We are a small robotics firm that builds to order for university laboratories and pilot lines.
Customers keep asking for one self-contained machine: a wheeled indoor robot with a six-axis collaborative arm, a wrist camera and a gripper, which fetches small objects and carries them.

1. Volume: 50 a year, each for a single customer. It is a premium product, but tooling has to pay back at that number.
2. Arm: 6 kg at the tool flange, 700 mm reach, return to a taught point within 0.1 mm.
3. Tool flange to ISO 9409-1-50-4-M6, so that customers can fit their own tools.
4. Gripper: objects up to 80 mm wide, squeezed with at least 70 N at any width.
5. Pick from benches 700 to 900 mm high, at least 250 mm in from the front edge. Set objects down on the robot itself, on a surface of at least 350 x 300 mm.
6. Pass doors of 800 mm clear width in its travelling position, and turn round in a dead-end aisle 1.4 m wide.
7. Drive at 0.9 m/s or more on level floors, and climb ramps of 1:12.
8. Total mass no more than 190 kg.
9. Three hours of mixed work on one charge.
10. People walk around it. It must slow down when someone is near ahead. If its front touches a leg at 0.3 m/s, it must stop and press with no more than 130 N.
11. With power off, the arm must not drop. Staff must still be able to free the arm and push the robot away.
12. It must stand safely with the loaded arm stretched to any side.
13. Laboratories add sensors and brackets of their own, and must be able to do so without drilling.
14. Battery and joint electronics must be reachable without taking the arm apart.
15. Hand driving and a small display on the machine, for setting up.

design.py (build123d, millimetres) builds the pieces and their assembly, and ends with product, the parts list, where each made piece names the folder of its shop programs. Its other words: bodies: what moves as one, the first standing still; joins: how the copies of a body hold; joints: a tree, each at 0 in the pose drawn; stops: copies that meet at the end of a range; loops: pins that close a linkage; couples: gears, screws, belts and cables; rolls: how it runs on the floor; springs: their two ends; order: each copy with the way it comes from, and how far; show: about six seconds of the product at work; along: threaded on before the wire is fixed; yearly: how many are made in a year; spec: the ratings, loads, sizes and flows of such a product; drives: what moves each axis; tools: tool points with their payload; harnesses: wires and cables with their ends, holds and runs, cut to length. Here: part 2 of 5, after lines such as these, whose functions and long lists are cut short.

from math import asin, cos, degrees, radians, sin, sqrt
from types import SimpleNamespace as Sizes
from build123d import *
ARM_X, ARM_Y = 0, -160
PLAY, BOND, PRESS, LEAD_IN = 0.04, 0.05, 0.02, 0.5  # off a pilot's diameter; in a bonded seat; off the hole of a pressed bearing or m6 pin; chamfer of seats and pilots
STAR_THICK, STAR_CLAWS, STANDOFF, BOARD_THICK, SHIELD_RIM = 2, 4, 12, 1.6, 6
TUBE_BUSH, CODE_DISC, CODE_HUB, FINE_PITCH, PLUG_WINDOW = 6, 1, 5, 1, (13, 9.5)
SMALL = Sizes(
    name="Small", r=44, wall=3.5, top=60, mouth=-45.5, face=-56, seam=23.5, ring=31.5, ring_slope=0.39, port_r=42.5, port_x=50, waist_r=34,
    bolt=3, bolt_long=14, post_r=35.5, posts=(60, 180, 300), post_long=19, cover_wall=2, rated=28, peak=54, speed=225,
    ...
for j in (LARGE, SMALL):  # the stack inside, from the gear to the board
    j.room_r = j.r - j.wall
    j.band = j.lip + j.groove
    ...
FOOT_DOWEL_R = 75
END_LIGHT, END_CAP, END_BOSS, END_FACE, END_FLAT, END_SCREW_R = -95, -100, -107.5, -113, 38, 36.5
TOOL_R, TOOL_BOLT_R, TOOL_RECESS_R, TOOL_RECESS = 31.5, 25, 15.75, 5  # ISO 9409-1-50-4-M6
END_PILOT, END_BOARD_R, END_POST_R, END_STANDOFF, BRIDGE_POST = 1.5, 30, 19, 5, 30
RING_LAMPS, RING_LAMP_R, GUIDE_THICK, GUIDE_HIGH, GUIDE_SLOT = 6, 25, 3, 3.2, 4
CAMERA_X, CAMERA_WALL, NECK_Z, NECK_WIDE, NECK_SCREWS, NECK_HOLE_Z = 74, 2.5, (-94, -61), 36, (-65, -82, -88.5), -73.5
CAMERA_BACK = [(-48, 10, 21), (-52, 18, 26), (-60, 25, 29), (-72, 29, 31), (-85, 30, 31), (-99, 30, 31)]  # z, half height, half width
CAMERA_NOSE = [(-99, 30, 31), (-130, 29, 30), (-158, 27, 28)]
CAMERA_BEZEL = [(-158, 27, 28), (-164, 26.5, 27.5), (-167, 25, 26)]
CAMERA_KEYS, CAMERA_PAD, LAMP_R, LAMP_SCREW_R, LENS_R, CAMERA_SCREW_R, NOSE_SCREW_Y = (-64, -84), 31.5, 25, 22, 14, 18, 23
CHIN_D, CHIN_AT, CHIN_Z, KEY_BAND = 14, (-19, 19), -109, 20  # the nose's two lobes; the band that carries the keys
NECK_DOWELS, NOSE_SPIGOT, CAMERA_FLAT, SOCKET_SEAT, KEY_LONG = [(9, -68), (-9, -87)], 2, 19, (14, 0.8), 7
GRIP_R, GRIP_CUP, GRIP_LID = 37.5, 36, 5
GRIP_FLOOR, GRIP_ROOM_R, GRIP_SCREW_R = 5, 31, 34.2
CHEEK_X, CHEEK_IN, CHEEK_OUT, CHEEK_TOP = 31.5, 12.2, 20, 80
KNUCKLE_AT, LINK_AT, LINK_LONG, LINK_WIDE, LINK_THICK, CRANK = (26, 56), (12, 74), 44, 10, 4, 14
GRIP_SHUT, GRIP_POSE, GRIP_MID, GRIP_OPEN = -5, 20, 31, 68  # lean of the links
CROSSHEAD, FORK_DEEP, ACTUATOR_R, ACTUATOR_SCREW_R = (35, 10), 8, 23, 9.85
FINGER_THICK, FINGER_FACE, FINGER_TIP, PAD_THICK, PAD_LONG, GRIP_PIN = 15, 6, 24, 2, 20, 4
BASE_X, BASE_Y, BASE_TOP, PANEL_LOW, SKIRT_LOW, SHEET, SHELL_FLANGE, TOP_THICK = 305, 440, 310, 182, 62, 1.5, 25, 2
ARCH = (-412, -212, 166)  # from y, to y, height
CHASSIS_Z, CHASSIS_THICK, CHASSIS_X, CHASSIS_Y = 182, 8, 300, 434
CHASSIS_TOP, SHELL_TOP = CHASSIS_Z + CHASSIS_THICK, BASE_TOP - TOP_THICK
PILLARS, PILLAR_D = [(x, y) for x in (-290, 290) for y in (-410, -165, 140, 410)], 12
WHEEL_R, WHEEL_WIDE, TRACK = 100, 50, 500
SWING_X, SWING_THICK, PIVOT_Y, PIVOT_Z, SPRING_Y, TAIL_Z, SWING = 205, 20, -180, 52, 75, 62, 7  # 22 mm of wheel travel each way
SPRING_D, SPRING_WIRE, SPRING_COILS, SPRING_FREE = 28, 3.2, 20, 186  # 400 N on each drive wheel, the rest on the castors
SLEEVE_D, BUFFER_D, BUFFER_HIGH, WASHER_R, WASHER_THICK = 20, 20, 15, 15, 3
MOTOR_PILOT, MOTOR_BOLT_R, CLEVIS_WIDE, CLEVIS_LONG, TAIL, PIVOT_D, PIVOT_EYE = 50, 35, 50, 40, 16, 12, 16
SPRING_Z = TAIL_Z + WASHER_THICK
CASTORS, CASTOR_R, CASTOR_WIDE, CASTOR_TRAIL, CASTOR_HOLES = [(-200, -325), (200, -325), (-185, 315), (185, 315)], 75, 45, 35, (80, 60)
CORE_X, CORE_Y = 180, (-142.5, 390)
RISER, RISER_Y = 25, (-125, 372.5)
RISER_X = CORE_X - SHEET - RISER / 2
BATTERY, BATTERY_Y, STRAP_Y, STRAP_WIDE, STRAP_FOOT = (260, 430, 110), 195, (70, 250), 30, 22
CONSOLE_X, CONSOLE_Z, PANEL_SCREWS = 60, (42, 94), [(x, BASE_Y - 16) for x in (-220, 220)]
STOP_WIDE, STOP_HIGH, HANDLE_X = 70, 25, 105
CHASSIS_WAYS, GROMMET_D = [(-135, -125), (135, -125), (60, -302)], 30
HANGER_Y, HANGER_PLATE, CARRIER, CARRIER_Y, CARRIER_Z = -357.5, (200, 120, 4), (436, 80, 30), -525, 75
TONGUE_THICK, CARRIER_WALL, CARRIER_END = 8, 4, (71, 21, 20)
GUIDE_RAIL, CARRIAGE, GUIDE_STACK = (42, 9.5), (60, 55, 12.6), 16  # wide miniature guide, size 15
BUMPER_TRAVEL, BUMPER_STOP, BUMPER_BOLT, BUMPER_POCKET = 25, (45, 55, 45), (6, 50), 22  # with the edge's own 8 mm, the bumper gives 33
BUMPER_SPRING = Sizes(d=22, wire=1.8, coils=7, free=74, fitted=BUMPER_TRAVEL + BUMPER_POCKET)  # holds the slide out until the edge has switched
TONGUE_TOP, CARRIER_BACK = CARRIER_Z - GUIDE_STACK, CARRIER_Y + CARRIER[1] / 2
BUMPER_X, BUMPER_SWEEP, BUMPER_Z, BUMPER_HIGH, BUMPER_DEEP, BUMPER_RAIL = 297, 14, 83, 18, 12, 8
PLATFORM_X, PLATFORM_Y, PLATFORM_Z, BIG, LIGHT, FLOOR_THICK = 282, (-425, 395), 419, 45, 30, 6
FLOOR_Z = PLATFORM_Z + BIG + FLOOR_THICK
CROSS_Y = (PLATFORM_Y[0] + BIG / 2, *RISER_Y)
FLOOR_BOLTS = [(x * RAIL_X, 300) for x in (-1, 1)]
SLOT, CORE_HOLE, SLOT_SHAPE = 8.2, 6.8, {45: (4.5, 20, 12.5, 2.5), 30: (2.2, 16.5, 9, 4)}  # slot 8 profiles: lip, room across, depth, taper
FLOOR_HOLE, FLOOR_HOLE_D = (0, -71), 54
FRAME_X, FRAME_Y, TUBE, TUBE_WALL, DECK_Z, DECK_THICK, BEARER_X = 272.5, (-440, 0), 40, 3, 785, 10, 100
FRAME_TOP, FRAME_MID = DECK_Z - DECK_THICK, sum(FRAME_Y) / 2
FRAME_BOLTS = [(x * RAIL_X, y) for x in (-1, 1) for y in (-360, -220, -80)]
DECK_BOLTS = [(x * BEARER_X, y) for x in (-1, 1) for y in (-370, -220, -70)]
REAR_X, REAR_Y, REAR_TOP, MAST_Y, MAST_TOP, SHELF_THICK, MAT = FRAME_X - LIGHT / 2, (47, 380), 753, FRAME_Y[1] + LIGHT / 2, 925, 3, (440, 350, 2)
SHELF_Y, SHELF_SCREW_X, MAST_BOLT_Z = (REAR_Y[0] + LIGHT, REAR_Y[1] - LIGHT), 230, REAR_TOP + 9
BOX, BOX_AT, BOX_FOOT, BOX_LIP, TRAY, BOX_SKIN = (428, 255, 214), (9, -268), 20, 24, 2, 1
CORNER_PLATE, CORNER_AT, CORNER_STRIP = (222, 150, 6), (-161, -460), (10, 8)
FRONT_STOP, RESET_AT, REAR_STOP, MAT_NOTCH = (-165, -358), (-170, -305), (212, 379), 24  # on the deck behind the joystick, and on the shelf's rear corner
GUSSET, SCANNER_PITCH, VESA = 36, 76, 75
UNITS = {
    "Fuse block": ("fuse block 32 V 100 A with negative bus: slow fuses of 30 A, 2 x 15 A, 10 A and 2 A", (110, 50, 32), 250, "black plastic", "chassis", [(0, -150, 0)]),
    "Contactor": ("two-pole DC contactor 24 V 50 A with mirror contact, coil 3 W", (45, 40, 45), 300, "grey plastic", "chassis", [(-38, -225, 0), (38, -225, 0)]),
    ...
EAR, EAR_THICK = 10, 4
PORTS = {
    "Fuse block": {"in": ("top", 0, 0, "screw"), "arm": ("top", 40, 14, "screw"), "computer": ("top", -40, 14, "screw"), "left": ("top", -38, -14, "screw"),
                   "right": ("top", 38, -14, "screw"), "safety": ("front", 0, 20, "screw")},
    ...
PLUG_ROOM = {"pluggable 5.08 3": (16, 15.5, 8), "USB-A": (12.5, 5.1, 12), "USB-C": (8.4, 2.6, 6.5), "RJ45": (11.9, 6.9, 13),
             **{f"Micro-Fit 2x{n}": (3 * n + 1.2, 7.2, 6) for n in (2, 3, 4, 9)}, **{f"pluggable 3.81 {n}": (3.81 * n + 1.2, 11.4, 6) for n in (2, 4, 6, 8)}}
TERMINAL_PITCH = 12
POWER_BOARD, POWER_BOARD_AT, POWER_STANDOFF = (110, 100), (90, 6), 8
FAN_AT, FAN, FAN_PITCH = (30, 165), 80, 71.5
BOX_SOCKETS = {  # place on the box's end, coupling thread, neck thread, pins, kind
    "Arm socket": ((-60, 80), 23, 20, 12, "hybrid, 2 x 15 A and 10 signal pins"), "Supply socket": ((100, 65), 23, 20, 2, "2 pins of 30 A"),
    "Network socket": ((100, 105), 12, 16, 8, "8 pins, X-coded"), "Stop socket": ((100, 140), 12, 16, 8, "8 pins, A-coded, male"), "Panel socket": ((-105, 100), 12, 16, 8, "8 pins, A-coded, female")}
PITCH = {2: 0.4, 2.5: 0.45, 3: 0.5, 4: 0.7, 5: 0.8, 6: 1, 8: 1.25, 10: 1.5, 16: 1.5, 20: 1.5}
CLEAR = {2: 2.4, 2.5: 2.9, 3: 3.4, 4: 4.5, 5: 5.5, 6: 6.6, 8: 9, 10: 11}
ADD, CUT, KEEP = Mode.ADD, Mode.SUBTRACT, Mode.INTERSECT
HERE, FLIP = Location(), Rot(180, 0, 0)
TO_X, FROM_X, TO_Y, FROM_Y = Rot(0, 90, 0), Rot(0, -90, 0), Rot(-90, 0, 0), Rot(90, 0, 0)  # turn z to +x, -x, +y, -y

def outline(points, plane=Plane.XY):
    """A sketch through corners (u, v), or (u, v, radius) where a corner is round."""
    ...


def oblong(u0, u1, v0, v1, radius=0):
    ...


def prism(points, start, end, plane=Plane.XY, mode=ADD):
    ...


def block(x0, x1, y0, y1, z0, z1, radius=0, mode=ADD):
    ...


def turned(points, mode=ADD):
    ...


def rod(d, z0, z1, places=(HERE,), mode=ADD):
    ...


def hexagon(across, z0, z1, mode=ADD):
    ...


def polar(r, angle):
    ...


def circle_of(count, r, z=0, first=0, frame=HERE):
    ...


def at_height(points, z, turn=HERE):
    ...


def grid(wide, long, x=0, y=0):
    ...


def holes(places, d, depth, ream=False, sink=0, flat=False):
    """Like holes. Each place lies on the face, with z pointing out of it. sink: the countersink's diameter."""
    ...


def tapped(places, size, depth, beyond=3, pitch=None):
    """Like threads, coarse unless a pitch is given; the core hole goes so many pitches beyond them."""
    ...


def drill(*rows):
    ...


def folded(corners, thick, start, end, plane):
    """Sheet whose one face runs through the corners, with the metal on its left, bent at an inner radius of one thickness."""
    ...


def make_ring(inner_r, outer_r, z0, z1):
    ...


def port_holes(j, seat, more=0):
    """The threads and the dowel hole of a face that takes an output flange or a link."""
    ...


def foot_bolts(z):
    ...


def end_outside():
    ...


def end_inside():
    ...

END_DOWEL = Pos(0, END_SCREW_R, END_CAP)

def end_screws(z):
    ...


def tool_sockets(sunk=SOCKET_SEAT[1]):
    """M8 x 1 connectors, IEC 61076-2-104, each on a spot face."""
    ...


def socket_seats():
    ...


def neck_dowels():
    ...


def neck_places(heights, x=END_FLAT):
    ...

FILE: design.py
def end_module_holes():
    return [tapped(end_screws(END_CAP), 4, 10.5), holes([END_DOWEL * FLIP], SMALL.dowel - PRESS, 7, ream=True), tapped(tool_sockets(), 8, 13, pitch=FINE_PITCH),
            holes(neck_places(NECK_SCREWS), CLEAR[3], 7), holes(neck_places([NECK_HOLE_Z]), 9, 8), holes(neck_dowels(), SMALL.dowel - PRESS, 5, ream=True)]


def make_end_module():
    with BuildPart() as module:
        turned(end_outside() + end_inside())
        block(END_FLAT, SMALL.r, -SMALL.r, SMALL.r, NECK_Z[0] - 0.2, NECK_Z[1] + 0.2, mode=CUT)
        with Locations(*circle_of(RING_LAMPS, END_SCREW_R, (END_CAP + END_LIGHT) / 2)):
            Box(14, GUIDE_SLOT, END_LIGHT - END_CAP, mode=CUT)
        drill(*port_holes(SMALL, Pos(0, 0, SMALL.face)), socket_seats(), *end_module_holes())
    return module.part


def make_light_ring():
    return make_ring(SMALL.port_r - 2, SMALL.port_r, END_CAP, END_LIGHT - 0.1)


def tool_flange_profile():
    r, pilot, top = SMALL.port_r, SMALL.pilot_r - PLAY / 2, END_CAP + END_PILOT
    return [(TOOL_R - LEAD_IN, END_FACE), (TOOL_R, END_FACE + LEAD_IN), (TOOL_R, END_BOSS), (r - 1.2, END_BOSS), (r, END_BOSS + 3), (r, END_CAP), (pilot, END_CAP),
            (pilot, top - LEAD_IN), (pilot - LEAD_IN, top)]


def tool_recess():
    return [(TOOL_RECESS_R + LEAD_IN, END_FACE), (TOOL_RECESS_R, END_FACE + LEAD_IN), (TOOL_RECESS_R, END_FACE + TOOL_RECESS), (0, END_FACE + TOOL_RECESS)]


def end_posts(z):
    return circle_of(3, END_POST_R, z, 60)


def tool_flange_holes():
    face = Pos(0, 0, END_FACE) * FLIP
    return [tapped(circle_of(4, TOOL_BOLT_R, 0, 45, face), 6, 8.5), holes([face * Pos(TOOL_BOLT_R, 0, 0)], 6, 6, ream=True), holes(end_screws(END_BOSS), CLEAR[4], 8),
            holes(end_screws(END_BOSS), 7.5, 4.2, flat=True), tapped(end_posts(END_CAP + END_PILOT), 3, 6), holes([END_DOWEL], SMALL.dowel + 0.1, 4.5, flat=True)]


def make_tool_flange():
    with BuildPart() as flange:
        turned([*tool_recess()[::-1], *tool_flange_profile(), (0, END_CAP + END_PILOT)])
        drill(*tool_flange_holes())
    return flange.part


def make_light_guide():
    """Its slanted end lies under a lamp of the end board, and turns the light out to the ring."""
    end = SMALL.port_r - 2.3
    with BuildPart() as guide:
        prism([(RING_LAMP_R - GUIDE_HIGH / 2, GUIDE_HIGH), (RING_LAMP_R + GUIDE_HIGH / 2, 0), (end, 0), (end, GUIDE_HIGH)], 0, GUIDE_THICK)
    return guide.part


def make_end_board():
    with BuildPart() as board:
        rod(2 * END_BOARD_R, 0, BOARD_THICK)
        rod(3.2, 0, BOARD_THICK, end_posts(0), CUT)
    return board.part


def make_wire_bridge():
    """Carries the wire grip on the hand's side of the sixth joint"""
    with BuildPart() as bridge:
        with BuildSketch():
            Circle(SMALL.tube_r + 3)
            for at in end_posts(0)[:2]:
                SlotCenterPoint(at.position / 2, at.position, 8)
            Circle(SMALL.tube_r - 1, mode=CUT)
        extrude(amount=SHEET)
        rod(CLEAR[3], 0, SHEET, end_posts(0)[:2], CUT)
    return bridge.part


def make_tool_socket():
    with BuildPart() as socket:
        rod(8, -11, 4)
        hexagon(11, 0, 2)
    return socket.part


def pod(rows, inset=0):
    """The camera's body through rows of full, rounded sections."""
    sections = []
    for z, high, wide in rows:
        spokes = [(c, s, (abs(c) ** 2.6 + abs(s) ** 2.6) ** (-1 / 2.6)) for c, s in (polar(1, a) for a in range(0, 360, 15))]
        points = [Vector(CAMERA_X + (high - inset) * c * k, (wide - inset) * s * k, z) for c, s, k in spokes]
        sections.append(Wire([Edge.make_spline(points, periodic=True, parameters=list(range(len(points) + 1)))]))
    return Solid.make_loft(sections)


def camera_keys():
    return [Pos(CAMERA_X, side * CAMERA_PAD, z) * turn for side, turn in ((1, TO_Y), (-1, FROM_Y)) for z in CAMERA_KEYS]


def lens_axis(z):
    """On the camera's axis, looking forward."""
    return Pos(CAMERA_X, 0, z) * FLIP


def camera_dowel_holes():
    return holes([p * FLIP for p in neck_dowels()], SMALL.dowel + PRESS, 6, ream=True)


def make_camera_housing():
    front, tail, band = CAMERA_BACK[-1][0], CAMERA_BACK[0][0] + 0.8, (CAMERA_X - KEY_BAND / 2, CAMERA_X + KEY_BAND / 2)
    bosses = circle_of(2, NOSE_SCREW_Y, 0, 90, lens_axis(front))
    with BuildPart() as housing:
        add(pod(CAMERA_BACK))
        prism(oblong(-NECK_WIDE / 2, NECK_WIDE / 2, *NECK_Z, 8), END_FLAT, CAMERA_X - 12, Plane.YZ)
        prism(oblong(*band, front + 3, CAMERA_KEYS[0] + 9, 9.5), -CAMERA_PAD, CAMERA_PAD, Plane.XZ)
        prism([(-CAMERA_PAD + 0.5, CAMERA_KEYS[0] - 6), (CAMERA_PAD - 0.5, CAMERA_KEYS[0] - 6), (CAMERA_PAD - 0.5, tail, 14), (-CAMERA_PAD + 0.5, tail, 14)], band[0] + 0.5, band[1] - 0.5, Plane.YZ)
        add(pod([(CAMERA_BACK[0][0] - 3, 15, 24), *CAMERA_BACK[2:-1], (front - 1, *CAMERA_BACK[-1][1:])], CAMERA_WALL), mode=CUT)
        for side in (-1, 1):
            block(CAMERA_X - 4, CAMERA_X + 4, *sorted((side * (CAMERA_FLAT + 0.4), side * 30)), front, front + 7)
        rod(4, -6, 0, bosses, CUT)
        rod(4, 0, 5.5, neck_places(NECK_SCREWS), CUT)
        rod(9, 0, 15, neck_places([NECK_HOLE_Z]), CUT)
        rod(8.1, -8, 0, camera_keys(), CUT)
        drill(camera_dowel_holes())
    return housing.part


def chin(z):
    return at_height([(CAMERA_X + CHIN_AT[0], side * CHIN_AT[1]) for side in (-1, 1)], z)


def make_camera_nose():
    back, front = CAMERA_NOSE[0][0], CAMERA_NOSE[-1][0]
    spigot = [(back + z, *CAMERA_NOSE[0][1:]) for z in (NOSE_SPIGOT, -1)]
    with BuildPart() as nose:
        add(pod(spigot, CAMERA_WALL + 0.15))
        add(pod(spigot, CAMERA_WALL + 1.65), mode=CUT)
        block(CAMERA_X - 4.2, CAMERA_X + 4.2, -CAMERA_PAD, CAMERA_PAD, back, back + NOSE_SPIGOT, mode=CUT)
        add(pod(CAMERA_NOSE))
        rod(CHIN_D, front, CHIN_Z, chin(0))
        with Locations(*chin(CHIN_Z)):
            Cone(CHIN_D / 2, 2, 6, align=(Align.CENTER, Align.CENTER, Align.MIN))
        add(pod([(z - 3, high, wide) for z, high, wide in CAMERA_NOSE], 1.8), mode=CUT)
        with Locations(*circle_of(4, LAMP_SCREW_R + 2.4, -5.5, 45, lens_axis(front))):
            Box(10, 6, 11)
        rod(1.8, -9, 0, circle_of(4, LAMP_SCREW_R, 0, 45, lens_axis(front)), CUT)
        rod(2 * LENS_R + 0.6, 0, 3, [lens_axis(back)], CUT)
        rod(CLEAR[3], 0, 3, circle_of(3, CAMERA_SCREW_R, 0, 0, lens_axis(back)) + circle_of(2, NOSE_SCREW_Y, 0, 90, lens_axis(back)), CUT)
        rod(6, -NOSE_SPIGOT, 3, [lens_axis(back) * Pos(-22, 0, 0)], CUT)  # the lamp's wires
    return nose.part


LAMP_SEAL = [(CAMERA_BEZEL[0][0] + z, *CAMERA_BEZEL[0][1:]) for z in (0.25, -0.75)]


def make_lamp_seal():
    # a round cord of 1 that the nose squeezes by a quarter, drawn square
    with BuildPart() as seal:
        add(pod(LAMP_SEAL, 0.95))
        add(pod(LAMP_SEAL, 1.95), mode=CUT)
    return seal.part


def make_camera_bezel():
    back = lens_axis(CAMERA_BEZEL[0][0])
    with BuildPart() as bezel:
        add(pod(CAMERA_BEZEL))
        rod(CHIN_D, CAMERA_BEZEL[-1][0] + 1, CAMERA_BEZEL[0][0], chin(0))
        add(pod(LAMP_SEAL, 0.9), mode=CUT)
        rod(2 * LAMP_R + 0.5, 0, BOARD_THICK, [back], CUT)
        rod(36, 0, 9, [back], CUT)
        rod(38.2, 7, 9, [back], CUT)
        rod(2.4, 0, 9, circle_of(4, LAMP_SCREW_R, 0, 45, back), CUT)
        rod(4.4, 7, 9, circle_of(4, LAMP_SCREW_R, 0, 45, back), CUT)
    return bezel.part


def make_lamp_board():
    with BuildPart() as board:
        turned(oblong(10, LAMP_R, 0, BOARD_THICK))
        rod(2.4, 0, BOARD_THICK, circle_of(4, LAMP_SCREW_R, 0, 45), CUT)
    return board.part


def make_camera():
    with BuildPart() as camera:
        turned([(0, -14), (20.5, -14), (20.5, 0), (LENS_R, 0), (LENS_R, 42), (9, 46), (9, 56), (0, 56)])
        block(-CAMERA_FLAT, 21, -CAMERA_FLAT, CAMERA_FLAT, -14, 56, mode=KEEP)
        rod(3, -5, 0, circle_of(3, CAMERA_SCREW_R), CUT)
    return camera.part


def make_wrist_key():
    with BuildPart() as key:
        turned([(0, -KEY_LONG), (4, -KEY_LONG), (4, 0), (6.5, 0), (6.5, 0.8), (4.5, 0.8), (4, 1.6), (0, 1.6)])
    return key.part


# ================================================================ gripper
def cup_outside():
    pilot = TOOL_RECESS_R - PLAY / 2
    return [(pilot - LEAD_IN, -3), (pilot, LEAD_IN - 3), (pilot, 0), (GRIP_R - 1, 0), (GRIP_R, 1), (GRIP_R, GRIP_CUP)]


def cup_inside():
    return [(GRIP_ROOM_R + LEAD_IN, GRIP_CUP), (GRIP_ROOM_R, GRIP_CUP - LEAD_IN), (GRIP_ROOM_R, GRIP_FLOOR), (0, GRIP_FLOOR)]


def palm_screws(z):
    return at_height([polar(GRIP_SCREW_R, a) for a in (55, 125, 235, 305)], z)


GRIP_INLET = Rot(0, 0, 20) * Pos(GRIP_R, 0, 24) * TO_X


def cup_holes():
    return [holes(circle_of(4, TOOL_BOLT_R, GRIP_FLOOR, 45), CLEAR[6], GRIP_FLOOR + 1), holes([Pos(0, -TOOL_BOLT_R, GRIP_FLOOR)], 6 - PRESS, GRIP_FLOOR + 1, ream=True),
            tapped(palm_screws(GRIP_CUP), 3, 8), holes([GRIP_INLET], 8, 8)]


def make_gripper_cup():
    with BuildPart() as cup:
        turned([(0, -3), *cup_outside(), *cup_inside()])
        drill(*cup_holes())
    return cup.part


def palm_holes():
    top = GRIP_CUP + GRIP_LID
    pivots = [Pos(side * x, CHEEK_OUT, z) * TO_Y for side in (-1, 1) for x, z in (KNUCKLE_AT, LINK_AT)]
    under = Pos(0, 0, GRIP_CUP - 1.5) * FLIP
    return [holes(palm_screws(top), CLEAR[3], GRIP_LID + 0.5), holes([under], 8, GRIP_LID + 2), holes(circle_of(2, ACTUATOR_SCREW_R, 0, 90, under), CLEAR[2.5], GRIP_LID + 2),
            holes(pivots, GRIP_PIN - PRESS, 2 * CHEEK_OUT + 1, ream=True)]


def palm_profile():
    pilot = GRIP_ROOM_R - PLAY / 2
    return [(pilot - LEAD_IN, GRIP_CUP - 1.5), (pilot, GRIP_CUP - 1), (pilot, GRIP_CUP), (GRIP_R, GRIP_CUP), (GRIP_R, GRIP_CUP + GRIP_LID)]


def make_palm():
    with BuildPart() as palm:
        turned([(0, GRIP_CUP - 1.5), *palm_profile(), (0, GRIP_CUP + GRIP_LID)])
        block(-CHEEK_X, CHEEK_X, -CHEEK_OUT, CHEEK_OUT, GRIP_CUP + GRIP_LID, CHEEK_TOP, 3)
        block(-GRIP_R, GRIP_R, -CHEEK_IN, CHEEK_IN, GRIP_CUP + GRIP_LID, CHEEK_TOP, mode=CUT)
        drill(*palm_holes())
    return palm.part


CRANK_PIN = polar(CRANK, 180 + GRIP_MID)  # on a knuckle whose long arm points along y
FINGER_HEEL = (KNUCKLE_AT[0] - LINK_AT[0], KNUCKLE_AT[1] - LINK_AT[1])


def link_holes(pressed):
    return [holes(at_height([(0, 0)], LINK_THICK), GRIP_PIN + 0.05, LINK_THICK + 1, ream=True), holes(at_height(pressed, LINK_THICK), GRIP_PIN - PRESS, LINK_THICK + 1, ream=True)]


def make_lever(ends):
    with BuildPart() as lever:
        with BuildSketch():
            for x, y in ends:
                SlotCenterPoint((x / 2, y / 2), (x, y), LINK_WIDE)
        extrude(amount=LINK_THICK)
        drill(*link_holes(ends))
    return lever.part


def make_knuckle():
    return make_lever([(0, LINK_LONG), CRANK_PIN])


def make_finger_link():
    return make_lever([(0, LINK_LONG)])


def finger_holes():
    return [holes(at_height([(0, 0), FINGER_HEEL], FINGER_THICK), GRIP_PIN + 0.05, FINGER_THICK + 1, ream=True)]


def make_finger():
    x, y = FINGER_HEEL
    with BuildPart() as finger:
        prism([(-FINGER_FACE, -3, 4), (x - 3, y - 6, 4), (x + 7, y - 4, 4), (x + 4, y + 12, 6), (4, 9, 8), (0, FINGER_TIP, 2), (-FINGER_FACE, FINGER_TIP)], 0, FINGER_THICK)
        drill(*finger_holes())
    return finger.part


def make_finger_pad():
    with BuildPart() as pad:
        block(0, FINGER_THICK, FINGER_TIP - PAD_LONG, FINGER_TIP, 0, PAD_THICK, 2)
    return pad.part


def crosshead_holes():
    return [tapped([Pos(0, 5, FINGER_THICK / 2) * TO_Y], 4, 11.5)]


def crosshead_outline():
    """Open forks for the two crank pins."""
    gap, x, y = GRIP_PIN / 2 + 0.05, CROSSHEAD[0] / 2, CROSSHEAD[1] / 2
    half = [(x, -y), (x, -gap), (x - FORK_DEEP, -gap), (x - FORK_DEEP, gap), (x, gap), (x, y)]
    return half + [(-u, -v) for u, v in half]


def make_crosshead():
    with BuildPart() as crosshead:
        prism(crosshead_outline(), 0, FINGER_THICK)
        drill(*crosshead_holes())
    return crosshead.part


def make_grip_actuator():
    """A flat motor turns the nut through a 5:1 stage; the driver lies in the step between the cup's screws."""
    with BuildPart() as actuator:
        turned([(0, -28.5), (19, -28.5), (19, -22.5), (ACTUATOR_R, -22.5), (ACTUATOR_R, 0), (0, 0)])
        rod(6.1, -22, 0, mode=CUT)
        rod(2.5, -7, 0, circle_of(2, ACTUATOR_SCREW_R, 0, 90), CUT)
    return actuator.part


def make_grip_rod():
    with BuildPart() as push_rod:
        rod(6, -29, 0)
        rod(4, 0, 8)
    return push_rod.part


def make_cable_bush():
    with BuildPart() as bush:
        turned([(2, -8.5), (3.8, -8.5), (4.7, -7), (4.15, -7), (4.15, 0), (5.5, 0), (3.5, 6), (2, 6)])
    return bush.part


def make_plate(points, thick, rows=(), windows=()):
    with BuildPart() as plate:
        prism(points, 0, thick)
        for window in windows:
            prism(window, 0, thick, mode=CUT)
        drill(*rows)
    return plate.part


def through(points, d, thick, **how):
    return holes(at_height(points, thick), d, thick + 0.5, **how)


def tapped_through(points, size, thick):
    return tapped(at_height(points, thick), size, thick + 2 * PITCH[size])


def unit_ears(carrier):
    """Where the screws of the electrical units on one carrier go."""
    return [(x + dx, y + dy) for _, size, _, _, on, spots in UNITS.values() if on == carrier for x, y, turn in spots for dx, dy in (polar(size[0] / 2 + EAR / 2, turn + a) for a in (0, 180))]


RISERS = [(x * RISER_X, y) for x in (-1, 1) for y in RISER_Y]
CASTOR_SCREWS = [p for x, y in CASTORS for p in grid(*CASTOR_HOLES, x, y)]
CLEVIS_SCREWS = grid(CLEVIS_WIDE - 12, CLEVIS_LONG - 14)
STRAP_X = BATTERY[0] / 2 + STRAP_FOOT - 7
BATTERY_STOPS = [Pos(0, BATTERY_Y, 0) * Rot(0, 0, turn) * Pos(0, BATTERY[1] / 2 + 0.2, 0) for turn in (0, 180)]
STOP_SCREWS = [(x * (STOP_WIDE / 2 - 12), STRAP_FOOT - 8) for x in (-1, 1)]
HANGER_POSTS = [(x * BIG / 2, HANGER_Y) for x in (-1, 1)]
CARRIER_SCREWS, CARRIAGE_SCREWS = grid(23, 40, 0, CARRIER_Y), grid(45, 20, 0, CARRIER_BACK - CARRIAGE[1] / 2)
BUMPER_STOP_AT, BUMPER_AXIS_Z = Pos(0, CARRIER_BACK + BUMPER_TRAVEL, TONGUE_TOP), CARRIER_Z + 13
BUMPER_STOP_SCREWS = [(x, BUMPER_STOP[1] / 2) for x in (-13, 13)]
RAIL_SCREWS = (-190, 0, 190)
REAR_EDGE_Y, REAR_EDGE_Z, EDGE_BLOCK, EDGE_SCREW_Y = 460, 165, 20, (390, 405)  # the rear's fixed safety edge, on two blocks under the chassis
REAR_EDGE_SCREWS = [(x, y) for x in RAIL_SCREWS[::2] for y in EDGE_SCREW_Y]


def chassis_holes():
    t = CHASSIS_THICK
    return [through(RISERS + HANGER_POSTS + [(side * SWING_X, SPRING_Y) for side in (-1, 1)], CLEAR[8], t), through(CHASSIS_WAYS, GROMMET_D, t), through(PILLARS, CLEAR[5], t),
            through([(side * SWING_X + x, PIVOT_Y + y) for side in (-1, 1) for x, y in CLEVIS_SCREWS] + REAR_EDGE_SCREWS, CLEAR[6], t),
            tapped_through(CASTOR_SCREWS, 8, t),
            tapped_through([(side * STRAP_X, y) for side in (-1, 1) for y in STRAP_Y] + [tuple((at * Pos(*p)).position)[:2] for at in BATTERY_STOPS for p in STOP_SCREWS], 5, t),
            tapped_through(unit_ears("chassis") + PANEL_SCREWS, 4, t)]


def make_chassis():
    well_x, well_y = (TRACK - WHEEL_WIDE) / 2 - 5, 100
    half = [(CHASSIS_X, -CHASSIS_Y, 6), (CHASSIS_X, -well_y, 6), (well_x, -well_y, 10), (well_x, well_y, 10), (CHASSIS_X, well_y, 6), (CHASSIS_X, CHASSIS_Y, 6)]
    windows = [oblong(-95, 95, y, y + 150, 30) for y in (10, 200)]
    return make_plate(half + [(-x, -y, r) for x, y, r in half], CHASSIS_THICK, chassis_holes(), windows)


def motor_screws():
    return [(x, WHEEL_R + y) for x, y in (polar(MOTOR_BOLT_R, a) for a in range(45, 360, 90))]


def swing_arm_holes():
    t = SWING_THICK
    return [through(motor_screws(), CLEAR[6], t), through([(PIVOT_Y, PIVOT_Z)], PIVOT_D + 2, t, ream=True), tapped([Pos(SPRING_Y, TAIL_Z, t / 2) * TO_Y], 8, TAIL + 3)]


# At full bump the buffer's rim meets the guide sleeve; at full droop the arm's nose lies against the root of the clevis.
SLEEVE_Z = round(PIVOT_Z + (SPRING_Y + BUFFER_D / 2 - PIVOT_Y) * sin(radians(SWING)) + (SPRING_Z + BUFFER_HIGH - PIVOT_Z) * cos(radians(SWING)), 1)
NOSE_HIGH = PIVOT_EYE + 4


def swing_arm_outline():
    """x runs along the robot, y is the height above the floor."""
    nose = [Vector(PIVOT_Y, PIVOT_Z) + Vector(x, NOSE_HIGH).rotate(Axis.Z, SWING) for x in (-CLEVIS_LONG / 2, -10)]
    low = TAIL_Z - TAIL
    return [(nose[0].X, PIVOT_Z - PIVOT_EYE, 14), (PIVOT_Y + 30, PIVOT_Z - PIVOT_EYE, 20), (-42, low, 20), (SPRING_Y + WASHER_R, low, 10), (SPRING_Y + WASHER_R, TAIL_Z, 2), (46, TAIL_Z, 10),
            (46, WHEEL_R + 42, 25), (-42, WHEEL_R + 42, 25), (-75, 92, 40), (PIVOT_Y + 25, PIVOT_Z + PIVOT_EYE - 2, 20), (PIVOT_Y - 6, PIVOT_Z + PIVOT_EYE, 3), (nose[1].X, nose[1].Y, 2), (nose[0].X, nose[0].Y, 2)]


def make_swing_arm():
    return make_plate(swing_arm_outline(), SWING_THICK, [*swing_arm_holes(), through([(0, WHEEL_R)], MOTOR_PILOT, SWING_THICK)])


CLEVIS_HIGH, CLEVIS_ROOT, CLEVIS_GAP = CHASSIS_Z - PIVOT_Z + PIVOT_EYE, CHASSIS_Z - PIVOT_Z - NOSE_HIGH, SWING_THICK + 0.4


def clevis_holes():
    return [tapped(at_height(CLEVIS_SCREWS, 0, FLIP), 6, 16), holes([Pos(CLEVIS_WIDE / 2, 0, CHASSIS_Z - PIVOT_Z) * TO_X], PIVOT_D, CLEVIS_WIDE + 1, ream=True)]


def make_clevis():
    with BuildPart() as clevis:
        block(-CLEVIS_WIDE / 2, CLEVIS_WIDE / 2, -CLEVIS_LONG / 2, CLEVIS_LONG / 2, 0, CLEVIS_HIGH)
        block(-CLEVIS_GAP / 2, CLEVIS_GAP / 2, -CLEVIS_LONG, CLEVIS_LONG, CLEVIS_ROOT, CLEVIS_HIGH, mode=CUT)
        drill(*clevis_holes())
    return clevis.part


HUB_Z = (TRACK - WHEEL_WIDE) / 2 - (SWING_X - SWING_THICK / 2)  # from the gearbox's face to the wheel


def make_gearmotor():
    with BuildPart() as motor:
        turned([(0, -72), (40, -72), (40, 0), (MOTOR_PILOT / 2 - PLAY / 2, 0), (MOTOR_PILOT / 2 - PLAY / 2, 12), (13.05, 12), (13.05, -20), (0, -20)])
        block(-30, 30, -30, 30, -180, -72, 8)
        block(-6, 6, 30, 130, -172, -168)  # the brake's release lever, reached from the rear under the chassis
        rod(6, -14, 0, circle_of(4, MOTOR_BOLT_R, 0, 45), CUT)
    return motor.part


def make_gearmotor_shaft():
    with BuildPart() as shaft:
        end = HUB_Z + WHEEL_WIDE - 11
        turned([(0, -20), (13, -20), (13, HUB_Z), (9.99, HUB_Z), (9.99, end), (4, end), (4, end - 20), (0, end - 20)])
        block(-3, 3, 7, 12.5, HUB_Z + 3, end - 3)  # parallel key 6 x 6, DIN 6885
    return shaft.part


def make_drive_wheel():
    w, r = WHEEL_WIDE, WHEEL_R
    with BuildPart() as wheel:
        turned([(10, 0), (26, 0), (30, 16), (r - 26, 16), (r - 20, 0), (r, 0, 5), (r, w, 5), (r - 20, w), (r - 26, 28), (30, 28), (26, w - 10), (10, w - 10)])
        block(-3.02, 3.02, 0, 12.8, 0, w, mode=CUT)
    return wheel.part


def make_wheel_spring():
    return make_ring(SPRING_D / 2 - SPRING_WIRE, SPRING_D / 2, 0, CHASSIS_Z - SPRING_Z)


def sleeve_holes():
    return [tapped([Pos(0, 0, CHASSIS_Z - SLEEVE_Z)], 8, 24)]


def make_guide_sleeve():
    with BuildPart() as sleeve:
        rod(SLEEVE_D, 0, CHASSIS_Z - SLEEVE_Z)
        drill(*sleeve_holes())
    return sleeve.part


def make_wheel_buffer():
    """Also centres the spring's lower end, and holds its seat down."""
    with BuildPart() as buffer:
        rod(BUFFER_D, 0, BUFFER_HIGH)
        rod(8, -18, 0)
    return buffer.part


def make_castor_plate():
    with BuildPart() as plate:
        block(-52, 52, -42, 42, -4, 0, 10)
        rod(64, -12, -4)
        rod(CLEAR[8], -4, 0, at_height(grid(*CASTOR_HOLES), 0), CUT)
    return plate.part


def make_castor_fork():
    axle, y = CASTOR_R - CHASSIS_Z, CASTOR_TRAIL
    with BuildPart() as fork:
        rod(72, -22, -12)
        prism([(-28, -20), (34, -20), (y + 18, axle - 14, 12), (y - 12, axle - 14, 12)], -CASTOR_WIDE / 2 - 6, CASTOR_WIDE / 2 + 6, Plane.YZ)
        block(-CASTOR_WIDE / 2 - 2, CASTOR_WIDE / 2 + 2, -60, 80, -CHASSIS_Z, -25, mode=CUT)
        rod(12, -CASTOR_WIDE / 2 - 10, CASTOR_WIDE / 2 + 10, [Pos(0, y, axle) * TO_X])
    return fork.part


def make_castor_wheel():
    w, r = CASTOR_WIDE / 2, CASTOR_R
    half = [(6.05, w + 1.8), (18, w + 1.8), (22, 8), (r - 22, 8), (r - 16, w), (r, w, 8)]
    with BuildPart() as wheel:
        turned(half + [(p[0], -p[1], *p[2:]) for p in half[::-1]])
    return wheel.part


def end_threads(long, size, depth):
    return tapped([FLIP, Pos(0, 0, long)], size, depth)


RISER_LONG, PILLAR_LONG = PLATFORM_Z - CHASSIS_TOP, SHELL_TOP - SHEET - CHASSIS_TOP


def riser_holes():
    return [end_threads(RISER_LONG, 8, 17)]


def make_riser():
    return make_plate(oblong(-RISER / 2, RISER / 2, -RISER / 2, RISER / 2), RISER_LONG, [*riser_holes(), core_thread()])


CORE_SCREW_Z = (BASE_TOP + PLATFORM_Z) / 2


def core_thread():
    return tapped([Pos(RISER / 2, 0, CORE_SCREW_Z - CHASSIS_TOP) * TO_X], 4, 9)


def pillar_holes():
    return [end_threads(PILLAR_LONG, 5, 14)]


def make_pillar():
    with BuildPart() as pillar:
        rod(PILLAR_D, 0, PILLAR_LONG)
        drill(*pillar_holes())
    return pillar.part


def make_battery():
    (wide, long, high), back = BATTERY, BASE_Y - BATTERY_Y
    console = Pos(0, back, sum(CONSOLE_Z) / 2) * TO_Y
    with BuildPart() as battery:
        block(-wide / 2, wide / 2, -long / 2, long / 2, 0, high)
        fillet(battery.edges().filter_by(Axis.Y), 5)
        block(-30, 30, -long / 2 - 8, -long / 2, 70, 95, 2)
        block(-CONSOLE_X, CONSOLE_X, long / 2, back, *CONSOLE_Z)
        rod(42, -14, 0, [console * Pos(-25, 0, 0)], CUT)  # the main switch's sunk knob
        with Locations(console * Pos(-25, 0, -8)):
            Box(8, 36, 12)
        rod(24, -16, 0, [console * Pos(30, 0, 0)], CUT)  # the charging socket
        for x in (-HANDLE_X, HANDLE_X):  # two bails to draw it out and carry it by
            prism(oblong(long / 2 - 8, back - 3, 4, high - 4, 6), x - 6, x + 6, Plane.YZ)
            prism(oblong(long / 2, back - 8, 10, high - 10, 2), x - 6, x + 6, Plane.YZ, CUT)
    return battery.part


def make_battery_strap():
    x, high = BATTERY[0] / 2 + 0.5, BATTERY[2]
    with BuildPart() as strap:
        folded([(-x - STRAP_FOOT, 0), (-x, 0), (-x, high), (x, high), (x, 0), (x + STRAP_FOOT, 0)], SHEET, -STRAP_WIDE / 2, STRAP_WIDE / 2, Plane.XZ)
        rod(CLEAR[5], 0, SHEET, circle_of(2, STRAP_X), CUT)
    return strap.part


def make_battery_stop():
    with BuildPart() as stop:
        folded([(0, STOP_HIGH), (0, 0), (STRAP_FOOT, 0)], TRAY, -STOP_WIDE / 2, STOP_WIDE / 2, Plane.YZ)
        rod(CLEAR[5], 0, TRAY, at_height(STOP_SCREWS, 0), CUT)
    return stop.part

def unit_port(name, port):
    """Where a socket's mouth lies on its unit, with z pointing out."""
    (wide, deep, high), (face, u, v, _) = UNITS[name][1], PORTS[name][port]
    return {"top": Pos(u, v, high), "front": Pos(u, -deep / 2, v) * FROM_Y, "back": Pos(u, deep / 2, v) * TO_Y,
            "left": Pos(-wide / 2, u, v) * FROM_X * Rot(0, 0, 90), "right": Pos(wide / 2, u, v) * TO_X * Rot(0, 0, 90)}[face]


def make_unit(name):
    wide, deep, high = UNITS[name][1]
    with BuildPart() as unit:
        block(-wide / 2, wide / 2, -deep / 2, deep / 2, 0, high, 2)
        block(-wide / 2 - EAR, wide / 2 + EAR, 2 - deep / 2, deep / 2 - 2, 0, EAR_THICK, 3)
        rod(CLEAR[4], 0, EAR_THICK, circle_of(2, wide / 2 + EAR / 2), CUT)
        if deep >= 60:  # cooling fins
            with Locations((0, 0, high)), GridLocations(10, 0, int(wide / 10) - 1, 1):
                Box(5, deep - 40, 12, mode=CUT)
        for port, (*_, plug) in PORTS.get(name, {}).items():
            if plug == "screw":
                rod(6, -8, 0, circle_of(2, TERMINAL_PITCH / 2, frame=unit_port(name, port)), CUT)
            else:
                with Locations(unit_port(name, port)):
                    Box(*PLUG_ROOM[plug], align=(Align.CENTER, Align.CENTER, Align.MAX), mode=CUT)
    return unit.part


# ================================================================ shell and bumper
def make_right_skirt():
    y, (y0, y1, arch) = BASE_Y - SHEET, ARCH
    with BuildPart() as skirt:
        folded([(BASE_X, SKIRT_LOW), (BASE_X, SHELL_TOP), (BASE_X - SHELL_FLANGE, SHELL_TOP)], SHEET, -y, y, Plane.XZ)
        prism([(-y, BASE_TOP), (-y, PANEL_LOW), (y0, arch, 8), (y1, arch, 40), (y1, SKIRT_LOW, 3), (y - 25, SKIRT_LOW, 50), (y, 150, 100), (y, BASE_TOP)], 0, BASE_X + 1, Plane.YZ, KEEP)
        rod(CLEAR[5], -3, 0, at_height(PILLARS, SHELL_TOP), CUT)
    return skirt.part


def make_left_skirt():
    right = make_right_skirt()
    with BuildPart() as skirt:
        mirror(right, Plane.YZ)
    return skirt.part


def make_end_panel(foot=((BASE_Y, PANEL_LOW),), low=PANEL_LOW):
    flange_x, shoulder = BASE_X - SHELL_FLANGE - 1, SHELL_TOP - 2 * SHEET
    with BuildPart() as panel:
        folded([*foot, (BASE_Y, SHELL_TOP), (BASE_Y - SHELL_FLANGE, SHELL_TOP)], SHEET, -flange_x, flange_x, Plane.YZ)
        for side in (-1, 1):
            wing = [(flange_x, low), (BASE_X, low), (BASE_X, SHELL_TOP, 2 * SHEET), (flange_x + 2, SHELL_TOP), (flange_x + 2, shoulder - 2), (flange_x, shoulder - 2)]
            prism([(side * p[0], *p[1:]) for p in wing], -BASE_Y, SHEET - BASE_Y, Plane.XZ)
    return panel.part


def make_rear_panel():
    """Comes off with four screws, and the battery slides out behind it"""
    with BuildPart() as panel:
        add(make_end_panel([(y, CHASSIS_Z - SHEET) for y in (BASE_Y - SHELL_FLANGE, BASE_Y)], CHASSIS_Z + SHEET + 2))
        prism(oblong(-CONSOLE_X - 2, CONSOLE_X + 2, CHASSIS_TOP + CONSOLE_Z[0] - 2, CHASSIS_TOP + CONSOLE_Z[1] + 2, 2), -BASE_Y, SHEET - BASE_Y, Plane.XZ, CUT)
        rod(CLEAR[4], -SHEET, 0, at_height(PANEL_SCREWS, CHASSIS_Z), CUT)
        rod(5.4, -SHEET, 0, at_height(PANEL_SCREWS, SHELL_TOP), CUT)
    return panel.part


TOP_X, TOP_Y, HATCH_Y = BASE_X - 2 * SHEET, BASE_Y - 2 * SHEET, CORE_Y[0] + 3


def make_base_top():
    half = [(CORE_X - 1, CORE_Y[1] - 3, 1), (CORE_X - 1, HATCH_Y + 0.6, 2), (TOP_X, HATCH_Y + 0.6, 2), (TOP_X, TOP_Y, 2)]
    return make_plate(half + [(-x, y, r) for x, y, r in half[::-1]], TOP_THICK, [through(PILLARS, CLEAR[5], TOP_THICK), through(PANEL_SCREWS, CLEAR[4], TOP_THICK)])


def make_base_hatch():
    """Slides off to the front and bares the fuses, contactors and wheel drivers."""
    return make_plate(oblong(-TOP_X, TOP_X, -TOP_Y, HATCH_Y, 2), TOP_THICK, [through(PILLARS, CLEAR[5], TOP_THICK)])


CORE_HALF = (CORE_Y[1] - CORE_Y[0]) / 2


def make_core_cover():
    """One half; the notches of both leave a way for the scanner's cable."""
    with BuildPart() as cover:
        folded([(0.3, -CORE_HALF), (CORE_X, -CORE_HALF), (CORE_X, CORE_HALF), (0.3, CORE_HALF)], SHEET, BASE_TOP + 0.5, PLATFORM_Z - 0.5, Plane.XY)
        prism(oblong(-12, 12, PLATFORM_Z - 26, PLATFORM_Z + 10, 6), -BASE_Y, BASE_Y, Plane.XZ, CUT)
        rod(CLEAR[4], -3, 1, [Pos(CORE_X, side * (RISER_Y[1] - RISER_Y[0]) / 2, CORE_SCREW_Z) * TO_X for side in (-1, 1)], CUT)
    return cover.part


def make_hanger_plate():
    wide, long, thick = HANGER_PLATE
    return make_plate(oblong(-wide / 2, wide / 2, -BASE_Y - 12, long - BASE_Y - 12, 3), thick, [through(HANGER_POSTS, CLEAR[8], thick)])


def tongue_holes():
    return [through(HANGER_POSTS, CLEAR[8], TONGUE_THICK), through(CARRIAGE_SCREWS, CLEAR[4], TONGUE_THICK),
            through([(x, BUMPER_STOP_AT.position.Y + y) for x, y in BUMPER_STOP_SCREWS], CLEAR[6], TONGUE_THICK)]


def make_bumper_tongue():
    return make_plate(oblong(-BIG, BIG, CARRIER_BACK - CARRIAGE[1], HANGER_Y + BIG / 2, 4), TONGUE_THICK, tongue_holes())


def make_tube(wide, high, long, rows, wall=TUBE_WALL):
    with BuildPart() as tube:
        block(-wide / 2, wide / 2, -high / 2, high / 2, 0, long)
        block(wall - wide / 2, wide / 2 - wall, wall - high / 2, high / 2 - wall, 0, long, mode=CUT)
        drill(*rows)
    return tube.part


def carrier_holes():
    """The carrier lies along z, with x to the front and y down."""
    long, deep, high = CARRIER
    return [tapped([Pos(CARRIER_Y - y, high / 2, long / 2 + x) * TO_Y for x, y in CARRIER_SCREWS], 4, 6), tapped([Pos(deep / 2, CARRIER_Z + high / 2 - BUMPER_Z, long / 2 + x) * TO_X for x in RAIL_SCREWS], 4, 6),
            holes([Pos(x, -high / 2, z) * FROM_Y for x, z in grid(deep - 24, long - CARRIER_END[2], 0, long / 2)], CLEAR[4], CARRIER_WALL + 1, sink=9),
            tapped([Pos(-deep / 2, CARRIER_Z + high / 2 - BUMPER_AXIS_Z, long / 2) * FROM_X], 5, 6)]


def make_bumper_carrier():
    return make_tube(CARRIER[1], CARRIER[2], CARRIER[0], carrier_holes(), CARRIER_WALL)


def carrier_end_holes():
    return [tapped([Pos(side * (CARRIER[1] / 2 - 12), -CARRIER_END[1] / 2, CARRIER_END[2] / 2) * FROM_Y for side in (-1, 1)], 4, 10)]


def make_carrier_end():
    x, y = CARRIER_END[0] / 2, CARRIER_END[1] / 2
    return make_plate(oblong(-x, x, -y, y), CARRIER_END[2], carrier_end_holes())


def make_bumper_guide():
    x, low = GUIDE_RAIL[0] / 2, CARRIER_Z - GUIDE_RAIL[1]
    with BuildPart() as rail:
        block(-x, x, CARRIER_BACK - CARRIER[1], CARRIER_BACK, low, CARRIER_Z)
        rod(CLEAR[4], 0, GUIDE_RAIL[1], at_height(CARRIER_SCREWS, low), CUT)
        rod(8, 0, 4.5, at_height(CARRIER_SCREWS, low), CUT)
    return rail.part


def make_bumper_carriage():
    (wide, long, high), x = CARRIAGE, GUIDE_RAIL[0] / 2 + PLAY
    with BuildPart() as carriage:
        block(-wide / 2, wide / 2, CARRIER_BACK - long, CARRIER_BACK, TONGUE_TOP, TONGUE_TOP + high)
        block(-x, x, CARRIER_BACK - long, CARRIER_BACK, CARRIER_Z - GUIDE_RAIL[1] - PLAY, CARRIER_Z, mode=CUT)
        rod(4, 0, 5.5, at_height(CARRIAGE_SCREWS, TONGUE_TOP), CUT)
    return carriage.part


def bumper_stop_holes():
    """The spring's pocket in front; behind it the room in which the bolt's head runs back."""
    long, z = BUMPER_STOP[1], BUMPER_AXIS_Z - TONGUE_TOP
    front, back = Pos(0, 0, z) * FROM_Y, Pos(0, long, z) * TO_Y
    return [holes([front], BUMPER_SPRING.d + 1, BUMPER_POCKET, flat=True), holes([front], BUMPER_BOLT[0] + 1, BUMPER_POCKET + 5), holes([back], 11, long + BUMPER_TRAVEL - BUMPER_BOLT[1], flat=True),
            tapped(at_height(BUMPER_STOP_SCREWS, 0, FLIP), 6, 15)]


def make_bumper_stop():
    wide, long, high = BUMPER_STOP
    return make_plate(oblong(-wide / 2, wide / 2, 0, long), high, bumper_stop_holes())


def make_bumper_spring():
    return make_ring(BUMPER_SPRING.d / 2 - BUMPER_SPRING.wire, BUMPER_SPRING.d / 2, 0, BUMPER_SPRING.fitted)


BUMPER_LINE = [(BUMPER_X, BUMPER_SWEEP), (CARRIER[0] / 2 + 3, 0), (-CARRIER[0] / 2 - 3, 0), (-BUMPER_X, BUMPER_SWEEP)]


def bumper_rail_holes():
    return [holes([Pos(x, -BUMPER_RAIL, 0) * FROM_Y for x in RAIL_SCREWS], CLEAR[4], BUMPER_RAIL + 1, sink=9)]


def make_bumper_rail():
    with BuildPart() as rail:
        folded(BUMPER_LINE, BUMPER_RAIL, -BUMPER_HIGH / 2, BUMPER_HIGH / 2, Plane.XY)
        drill(*bumper_rail_holes())
    return rail.part


def make_safety_edge():
    back = [(x, y - BUMPER_RAIL - 0.08) for x, y in BUMPER_LINE]
    with BuildPart() as edge:
        for x, y in back:
            add(outline([(y, -BUMPER_HIGH / 2), (y, BUMPER_HIGH / 2), (y - BUMPER_DEEP, BUMPER_HIGH / 2, 7), (y - BUMPER_DEEP, -BUMPER_HIGH / 2, 7)], Plane.YZ.offset(x)))
        loft(ruled=True)
    return edge.part


def edge_block_holes():
    mid = EDGE_BLOCK / 2
    return [tapped([Pos(y, CHASSIS_Z, mid) * TO_Y for y in EDGE_SCREW_Y], 6, 14), tapped([Pos(REAR_EDGE_Y, REAR_EDGE_Z, mid) * TO_X], 4, 8)]


def make_edge_block():
    """x runs along the robot, y is the height above the floor. The step leaves room for the rear panel's flange."""
    start, step, low, top = 383, BASE_Y - SHELL_FLANGE - 3, CHASSIS_Z - 30, CHASSIS_Z - 3
    return make_plate([(start, low), (REAR_EDGE_Y, low), (REAR_EDGE_Y, top), (step, top), (step, CHASSIS_Z), (start, CHASSIS_Z)], EDGE_BLOCK, edge_block_holes())


# ================================================================ slotted profiles and frames
def slot_section(size):
    lip, room, depth, taper = SLOT_SHAPE[size]
    h = size / 2
    half = [(SLOT / 2, h), (SLOT / 2, h - lip), (room / 2, h - lip), (room / 2, h - depth + taper), (room / 2 - taper, h - depth)]
    side = [(h - 1, h), *half, *[(-x, y) for x, y in half[::-1]], (1 - h, h)]
    return [(c * x - s * y, s * x + c * y) for c, s in ((1, 0), (0, 1), (-1, 0), (0, -1)) for x, y in side]


def corner_voids(size):
    return [oblong(x - 3.5, x + 3.5, y - 3.5, y + 3.5) for x, y in grid(33, 33)] if size == BIG else []


def cross_holes(size, along_x=(), along_y=()):
    return holes([Pos(size / 2, 0, z) * TO_X for z in along_x] + [Pos(0, size / 2, z) * TO_Y for z in along_y], CLEAR[8], size + 1)


def profile_cuts():
    """Size, length and holes of each slotted profile, along z."""
    long, cross, hanger = PLATFORM_Y[1] - PLATFORM_Y[0], 2 * (PLATFORM_X - BIG), CHASSIS_Z - HANGER_PLATE[2] - TONGUE_TOP
    post, side, bearer, mast = REAR_TOP - LIGHT - FLOOR_Z, REAR_Y[1] - REAR_Y[0] + LIGHT, 2 * REAR_X - LIGHT, MAST_TOP - FLOOR_Z
    return {"Platform rail": (BIG, long, [cross_holes(BIG, along_x=[y - PLATFORM_Y[0] for y in CROSS_Y])]),
            "Platform cross rail": (BIG, cross, [end_threads(cross, 8, 20), cross_holes(BIG, along_x=[cross / 2 - RISER_X, cross / 2 + RISER_X])]),
            "Bumper post": (BIG, hanger, [end_threads(hanger, 8, 20)]),
            "Rear post": (LIGHT, post, [end_threads(post, 8, 20)]),
            "Rear rail": (LIGHT, side, [cross_holes(LIGHT, [1.5 * LIGHT, side - 1.5 * LIGHT], [LIGHT / 2, side - LIGHT / 2])]),
            "Shelf bearer": (LIGHT, bearer, [end_threads(bearer, 8, 20)]),
            "Mast": (LIGHT, mast, [tapped([FLIP], 8, 20), cross_holes(LIGHT, along_y=[MAST_BOLT_Z - FLOOR_Z])])}


def make_profile(name):
    size, long, rows = profile_cuts()[name]
    with BuildPart() as profile:
        prism(slot_section(size), 0, long)
        for void in corner_voids(size):
            prism(void, 0, long, mode=CUT)
        rod(CORE_HOLE, 0, long, mode=CUT)
        drill(*rows)
    return profile.part


def make_slot_nut(thread):
    with BuildPart() as nut:
        block(-6.5, 6.5, -6.5, 6.5, -2 - thread / 2, 0, 1)
        rod(thread, -8, 0, mode=CUT)
    return nut.part


def make_end_cap(size):
    with BuildPart() as cap:
        block(-size / 2, size / 2, -size / 2, size / 2, 0, 3, 2)
        rod(CORE_HOLE + 0.04, -8, 0)
    return cap.part


def make_corner_guard():
    with BuildPart() as guard:
        prism([(0, 0), (0, 50), (-6, 50, 4), (-6, -6, 8), (42, -6, 4), (42, 0)], -2, BIG + 4)
    return guard.part


RUNNER, RUNNER_X, RUNNER_SCREW_Y, BOX_FEET_Y = (25, 5), (-170, 170), (-106, 46), (-80, 165)  # the runners drop over a screw's head in front, and are screwed down behind the box
BOX_SCREWS = [(x, y) for x in RUNNER_X for y in RUNNER_SCREW_Y]
BOX_FEET = [(BOX_AT[0] + x, BOX_AT[1] + y) for y in BOX_FEET_Y for x in RUNNER_X]
REAR_POSTS = [(x * REAR_X, y) for x in (-1, 1) for y in REAR_Y]
GUSSET_SCREWS = [(x * REAR_X, REAR_Y[1] - LIGHT / 2 - 22) for x in (-1, 1)]


def floor_holes():
    t = FLOOR_THICK
    return [through([FLOOR_HOLE], FLOOR_HOLE_D, t), through(FRAME_BOLTS, CLEAR[8], t), through(RISERS + FLOOR_BOLTS, CLEAR[8], t, sink=18),
            holes(at_height([*REAR_POSTS, (-REAR_X, MAST_Y)], 0, FLIP), CLEAR[8], t + 0.5, sink=18),
            tapped_through(unit_ears("floor") + unit_ears("bay") + GUSSET_SCREWS + BOX_FEET, 4, t)]


def make_floor_plate():
    return make_plate(oblong(-PLATFORM_X, PLATFORM_X, *PLATFORM_Y, 2), FLOOR_THICK, floor_holes())


def tube_cuts():
    """Length and holes of each tube of the front frame, along z."""
    side, start = FRAME_Y[1] - FRAME_Y[0] - 2 * TUBE, FRAME_Y[0] + TUBE
    sill = [Pos(x - FRAME_X + TUBE / 2, TUBE / 2, y - start) * TO_Y for x, y in FRAME_BOLTS if x > 0]
    bearer = [Pos(0, -TUBE / 2, y - start) * FROM_Y for x, y in DECK_BOLTS if x > 0]

    def bolted(places, access):
        """A bolt clamps one wall; the hole in the other lets its head or nut and the tool in."""
        return [holes(places, CLEAR[8], TUBE_WALL + 1), holes([p * Pos(0, 0, -TUBE) * FLIP for p in places], access, TUBE_WALL + 1)]

    post = holes([Pos((LIGHT - TUBE) / 2, TUBE / 2, MAST_BOLT_Z - FLOOR_Z) * TO_Y], CLEAR[8], TUBE_WALL + 1)  # takes the mast's bolt; on the other posts it vents a side tube
    return {"Frame post": (FRAME_TOP - FLOOR_Z, [post]), "Frame cross tube": (2 * (FRAME_X - TUBE), [holes([Pos(TUBE / 2, 0, FRAME_X - TUBE) * TO_X], 4, 4)]),
            "Frame sill": (side, bolted(sill, 15)), "Frame side tube": (side, [holes([Pos(0, TUBE / 2, side / 2) * TO_Y], 4, 4)]),
            "Deck bearer": (side, bolted(bearer, 20))}


def make_frame_tube(name):
    return make_tube(TUBE, TUBE, *tube_cuts()[name])


FOOT_TURN = -55
CORNER_SCREWS = [(CORNER_AT[0] + x, CORNER_AT[1] + 50) for x in (10, 90)]


def deck_holes():
    t, foot = DECK_THICK, Pos(ARM_X, ARM_Y, DECK_THICK) * Rot(0, 0, FOOT_TURN)
    return [through(DECK_BOLTS, CLEAR[8], t, sink=18), tapped([foot * p for p in foot_bolts(0)], 10, t + 3), holes(circle_of(2, FOOT_DOWEL_R, 0, 90, foot), 6 - PRESS, t + 1, ream=True),
            tapped_through(CORNER_SCREWS, 5, t), through([FRONT_STOP, RESET_AT], 16.2, t)]


def make_deck():
    return make_plate(oblong(-FRAME_X, FRAME_X, *FRAME_Y, 2), DECK_THICK, deck_holes())


SHELF_SCREWS = [(x * SHELF_SCREW_X, y) for x in (-1, 1) for y in SHELF_Y]


def make_shelf():
    x = REAR_X - LIGHT / 2 - 1
    return make_plate(oblong(-x, x, REAR_Y[0] - LIGHT / 2, REAR_Y[1] + LIGHT / 2, 3), SHELF_THICK, [through(SHELF_SCREWS, CLEAR[4], SHELF_THICK), through([REAR_STOP], 16.2, SHELF_THICK)])


def make_mat():
    x, y, notch_x, notch_y = MAT[0] / 2, MAT[1] / 2, REAR_STOP[0] - MAT_NOTCH, REAR_STOP[1] - sum(REAR_Y) / 2 - MAT_NOTCH
    return make_plate([(-x, -y, 5), (x, -y, 5), (x, notch_y, 5), (notch_x, notch_y, 15), (notch_x, y, 5), (-x, y, 5)], MAT[2])


def make_gusset():
    with BuildPart() as gusset:
        prism([(0, 0), (-GUSSET, 0), (-GUSSET, 5), (-5, GUSSET), (0, GUSSET)], -14, 14, Plane.YZ)
        block(-11, 11, -GUSSET, -4, 4, GUSSET, mode=CUT)
        rod(CLEAR[4], 0, 5, [Pos(0, -22, 0), Pos(0, 0, 22) * FROM_Y], CUT)
    return gusset.part


def make_scanner():
    with BuildPart() as scanner:
        block(-48, 48, -22, 22, -4, 0, 4)
        block(-25, 25, -25, 25, -38, -4, 5)
        turned([(0, -38), (24, -38), (21, -66), (22, -66), (22, -74, 3), (0, -74)])
        rod(6, 0, 1.5, [Pos(-16, -25, -17) * FROM_Y])  # its lamp
        rod(CLEAR[8], -4, 0, circle_of(2, SCANNER_PITCH / 2), CUT)
    return scanner.part


# ================================================================ control box, computer bay, hand controls, display
def pan(wide, deep, end_high, side_high, thick):
    """A tray with four walls and open, relieved corners."""
    x, y, gap = wide / 2, deep / 2, 2 * thick + 0.5
    folded([(-x, end_high), (-x, 0), (x, 0), (x, end_high)], thick, gap - y, y - gap, Plane.XZ)
    folded([(-y, side_high), (-y, 0), (y, 0), (y, side_high)], thick, gap - x, x - gap, Plane.YZ)


def wall_places(xs, y, z):
    return [Pos(x, side * y, z) * turn for side, turn in ((-1, FROM_Y), (1, TO_Y)) for x in xs]


def box_cover_screws(inset=0):
    return wall_places((-170, 170), BOX[1] / 2 - inset, BOX_LIP - 8)


def box_end(points):
    return [Pos(BOX[0] / 2, y, z) * TO_X for y, z in points]


POWER_POSTS = grid(POWER_BOARD[0] - 10, POWER_BOARD[1] - 10)


def make_box_tray():
    with BuildPart() as tray:
        pan(BOX[0], BOX[1] - 2 * BOX_SKIN - 0.4, BOX[2] - BOX_SKIN - 0.5, BOX_LIP, TRAY)
        for at, _, neck, *_ in BOX_SOCKETS.values():
            rod(neck + 0.2, -TRAY, 0, box_end([at]), CUT)
        rod(CLEAR[4], -TRAY, 0, box_end(grid(FAN_PITCH, FAN_PITCH, *FAN_AT)), CUT)
        with BuildSketch(Plane(box_end([FAN_AT])[0])), GridLocations(0, 8, 1, 8):
            SlotOverall(58, 4)
        extrude(amount=-TRAY, mode=CUT)
        rod(5.4, 0, TRAY, at_height(BOX_SCREWS + unit_ears("box"), 0), CUT)
        rod(4.2, 0, TRAY, [Pos(*POWER_BOARD_AT) * p for p in at_height(POWER_POSTS, 0)], CUT)
        rod(5.4, -TRAY, 0, box_cover_screws(BOX_SKIN + 0.2), CUT)
    return tray.part


def runner_holes():
    t = RUNNER[1]
    return [holes(at_height([(0, y) for y in RUNNER_SCREW_Y], 0, FLIP), CLEAR[4], t + 0.5, sink=9), through([(0, BOX_FEET_Y[0])], 8, t), through([(0, BOX_FEET_Y[1])], CLEAR[4], t)]


def make_box_runner():
    x = RUNNER[0] / 2
    return make_plate(oblong(-x, x, RUNNER_SCREW_Y[0] - x, BOX_FEET_Y[1] + x, 3), RUNNER[1], runner_holes())
